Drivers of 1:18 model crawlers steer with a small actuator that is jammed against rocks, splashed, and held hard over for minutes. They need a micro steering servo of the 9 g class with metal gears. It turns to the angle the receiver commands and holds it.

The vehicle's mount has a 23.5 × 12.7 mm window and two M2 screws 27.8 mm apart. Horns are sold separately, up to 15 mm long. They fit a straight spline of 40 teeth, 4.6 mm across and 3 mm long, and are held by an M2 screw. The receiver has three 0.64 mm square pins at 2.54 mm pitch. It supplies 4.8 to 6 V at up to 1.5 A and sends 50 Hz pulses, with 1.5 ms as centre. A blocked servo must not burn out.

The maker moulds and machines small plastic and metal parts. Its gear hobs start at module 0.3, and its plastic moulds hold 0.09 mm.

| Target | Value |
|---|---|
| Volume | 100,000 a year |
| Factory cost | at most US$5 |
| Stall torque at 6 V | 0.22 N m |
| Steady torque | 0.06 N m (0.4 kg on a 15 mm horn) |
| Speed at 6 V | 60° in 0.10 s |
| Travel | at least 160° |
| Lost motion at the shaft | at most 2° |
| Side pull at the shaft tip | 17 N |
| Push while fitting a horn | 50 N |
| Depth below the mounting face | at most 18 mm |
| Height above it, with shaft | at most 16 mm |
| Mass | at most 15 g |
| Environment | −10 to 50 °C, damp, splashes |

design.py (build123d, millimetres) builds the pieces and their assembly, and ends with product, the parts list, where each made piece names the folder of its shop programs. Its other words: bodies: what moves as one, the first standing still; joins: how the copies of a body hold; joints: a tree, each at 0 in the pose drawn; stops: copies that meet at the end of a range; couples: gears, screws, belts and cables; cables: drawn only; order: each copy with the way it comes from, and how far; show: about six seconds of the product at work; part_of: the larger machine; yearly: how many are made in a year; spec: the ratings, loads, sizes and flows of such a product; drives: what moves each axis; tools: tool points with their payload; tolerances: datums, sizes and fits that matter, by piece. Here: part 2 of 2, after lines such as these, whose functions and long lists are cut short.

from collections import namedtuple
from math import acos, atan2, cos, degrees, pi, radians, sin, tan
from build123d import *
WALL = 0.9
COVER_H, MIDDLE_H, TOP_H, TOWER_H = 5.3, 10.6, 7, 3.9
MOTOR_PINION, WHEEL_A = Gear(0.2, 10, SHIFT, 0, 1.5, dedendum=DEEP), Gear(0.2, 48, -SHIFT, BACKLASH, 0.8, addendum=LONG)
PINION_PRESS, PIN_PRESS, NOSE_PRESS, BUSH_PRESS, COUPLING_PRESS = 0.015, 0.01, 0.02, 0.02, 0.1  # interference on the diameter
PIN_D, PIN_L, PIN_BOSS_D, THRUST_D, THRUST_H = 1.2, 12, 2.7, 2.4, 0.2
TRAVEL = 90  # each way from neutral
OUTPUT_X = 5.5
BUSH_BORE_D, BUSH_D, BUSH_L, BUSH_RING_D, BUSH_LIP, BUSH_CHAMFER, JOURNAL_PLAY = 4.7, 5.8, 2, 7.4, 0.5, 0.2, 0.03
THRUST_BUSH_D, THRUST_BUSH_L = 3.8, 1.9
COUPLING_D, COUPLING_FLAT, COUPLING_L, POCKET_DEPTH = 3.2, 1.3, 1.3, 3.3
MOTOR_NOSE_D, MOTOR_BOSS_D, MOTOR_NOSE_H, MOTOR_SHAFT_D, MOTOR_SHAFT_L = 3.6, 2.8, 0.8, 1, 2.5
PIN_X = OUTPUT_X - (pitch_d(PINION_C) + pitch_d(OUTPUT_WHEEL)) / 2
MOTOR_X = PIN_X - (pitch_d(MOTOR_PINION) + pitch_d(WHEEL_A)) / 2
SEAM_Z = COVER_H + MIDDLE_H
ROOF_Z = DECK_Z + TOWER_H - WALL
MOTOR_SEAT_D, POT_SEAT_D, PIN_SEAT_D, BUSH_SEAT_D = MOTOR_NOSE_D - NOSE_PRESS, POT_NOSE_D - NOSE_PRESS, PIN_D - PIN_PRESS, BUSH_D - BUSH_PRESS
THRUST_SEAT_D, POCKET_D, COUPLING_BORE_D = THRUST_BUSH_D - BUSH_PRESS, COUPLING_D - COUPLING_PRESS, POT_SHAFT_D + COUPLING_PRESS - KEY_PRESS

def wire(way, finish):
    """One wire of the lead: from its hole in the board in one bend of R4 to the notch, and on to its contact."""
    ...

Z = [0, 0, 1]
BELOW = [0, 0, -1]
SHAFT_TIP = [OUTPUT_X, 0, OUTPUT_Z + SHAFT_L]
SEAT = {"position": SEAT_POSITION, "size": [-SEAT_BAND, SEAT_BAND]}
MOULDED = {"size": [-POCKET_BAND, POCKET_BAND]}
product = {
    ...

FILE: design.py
    # Servo rail: 4.8 to 6 V from the receiver, 1.5 A available, 0.85 A drawn at stall; red and brown wires (28 AWG) to J1.
    # Logic rail: 3.3 V, 5 mA, from regulator U3 on the servo rail.
    # Motor: bridge U2 (1.8 A; it trips on a short, not on a stall), soldered straight to the two tags.
    # Stall: when the wiper has stood for 2 s away from its target (10 J, 6 K in the motor), U1 folds the drive back to 10 % (0.5 W, 17 K at the case)
    # until the shaft moves or the command reverses.
    # Reversal: U1 first shorts the motor in U2 until it is nearly at rest, so that the supply never sees twice the stall current.
    # Hang: the watchdog resets U1, and the inputs of U2, pulled low, switch the bridge off.
    # Potentiometer: across the logic rail, wiper to an analogue input of controller U1, soldered by its three legs.
    # Command: 50 Hz pulses on the yellow wire to the capture input of U1. No brake or stop button: the vehicle's switch cuts the supply.
    # U1 needs its firmware, the position loop with this stall time-out, the braking before a reversal and the watchdog, which is loaded through the board's pads and is no part of this design
    # The three wires are one bonded ribbon, soldered to the board, crimped in the contacts and pinched by the cover's ridge
    "cables": [wire(1, "#fbd51e plastic"), wire(0, "#f2502f plastic"), wire(-1, "#9a5c4e plastic")],
    "order": [
        {"put": ["Middle case-1"]},
        # An anvil backs the shaft's rear end, and a flat ram presses the pinion until it meets the shaft's tip.
        {"group": "motor", "steps": [
            {"put": ["Motor can-1", "Motor end cap-1", "Motor rotor-1"]},
            {"put": ["Motor pinion-1"], "from": Z, "travel": 4}]},
        {"put": ["@motor"], "from": BELOW, "travel": 16},
        {"put": ["Potentiometer body-1", "Potentiometer shaft-1", "Potentiometer track-1"], "from": BELOW, "travel": 24},
        {"put": ["Gear pin-1"], "from": Z, "travel": 12},
        *[{"put": [gear], "from": Z, "travel": 12} for gear in ("Gear A-1", "Gear B-1", "Gear C-1")],
        # The gears go in greased, and seams, screws and lead notch get a soft sealant; neither is a piece
        {"group": "shaft", "steps": [{"put": ["Output gear-1"]}, *[{"put": [piece], "from": BELOW, "travel": 6} for piece in ("Sensor coupling-1", "Thrust bush-1")]]},
        {"put": ["@shaft"], "from": Z, "travel": 12},
        {"group": "top", "steps": [{"put": ["Top case-1"]}, {"put": ["Output bush-1"], "from": BELOW, "travel": 12}]},
        {"put": ["@top"], "from": Z, "travel": 16},
        # The lead, which comes with its plug, is soldered to the loose board. The board then goes over the pointed tags and legs,
        # centres on the motor's rear boss, seats on its end cap and is soldered from the open side.
        {"group": "board", "steps": [
            {"put": ["Control board-1"]},
            {"put": ["Plug housing-1", "Socket contact-1", "Socket contact-2", "Socket contact-3"], "from": Z, "travel": 6}]},
        {"put": ["@board"], "from": BELOW, "travel": 6},
        {"put": ["Bottom cover-1"], "from": BELOW, "travel": 8},
        {"put": [f"Case screw-{n}" for n in (1, 2, 3, 4)], "from": BELOW, "travel": 24},
        {"put": ["Label-1"], "from": Z, "travel": 8},
    ],
    # The seats that set the gears' centres. A servo maker moulds them this close; the moulds here hold 0.09, so each case is reamed in one jig
    "tolerances": {
        "Middle case": {"features": [{"at": [x, 0, MIDDLE_H - WALL / 2], "d": d, **SEAT} for x, d in ((MOTOR_X, MOTOR_SEAT_D), (PIN_X, PIN_SEAT_D), (OUTPUT_X, POT_SEAT_D))]},
        "Top case": {"features": [{"at": [x, 0, ROOF_Z - SEAM_Z - WALL / 2], "d": d, **SEAT} for x, d in ((PIN_X, PIN_D), (OUTPUT_X, BUSH_SEAT_D))]},
        # The press fits on the motor's shaft, in the tower and in the output gear
        "Motor pinion": {"features": [{"at": [0, 0, MOTOR_PINION.width / 2], "d": MOTOR_SHAFT_D - PINION_PRESS, "size": "H6"}]},
        "Output bush": {"features": [{"at": [BUSH_D / 2, 0, BUSH_L / 2], "size": "js7"}]},
        "Output gear": {"features": [{"at": [d / 2, 0, z], **MOULDED} for d, z in ((THRUST_SEAT_D, THRUST_BUSH_L / 2), (POCKET_D, POCKET_DEPTH - COUPLING_L / 2))]},
        "Sensor coupling": {"features": [{"at": [d / 2, 0, COUPLING_L / 2], **MOULDED} for d in (COUPLING_D, COUPLING_BORE_D)]},
    },
    "show": [{"move": {"output": angle}, "seconds": seconds} for angle, seconds in ((TRAVEL, 1.2), (-TRAVEL, 2.2), (TRAVEL / 3, 1.6), (0, 1))],
    "spec": {"grams": 12, "volts": 6, "watts": 5.1, "use": "vehicle, outdoor", "celsius": [-10, 50], "mates": [["Output gear-1", "M2"]],
             "loads": [{"joint": "output", "newton_metres": 0.26},  # stall with fresh grease
                       {"on": "Output gear-1", "newtons": 17, "way": [0, 1, 0], "at": SHAFT_TIP},  # the steering link at stall
                       {"on": "Output gear-1", "newtons": 50, "way": BELOW, "at": SHAFT_TIP}]},  # a thumb that fits the horn
}
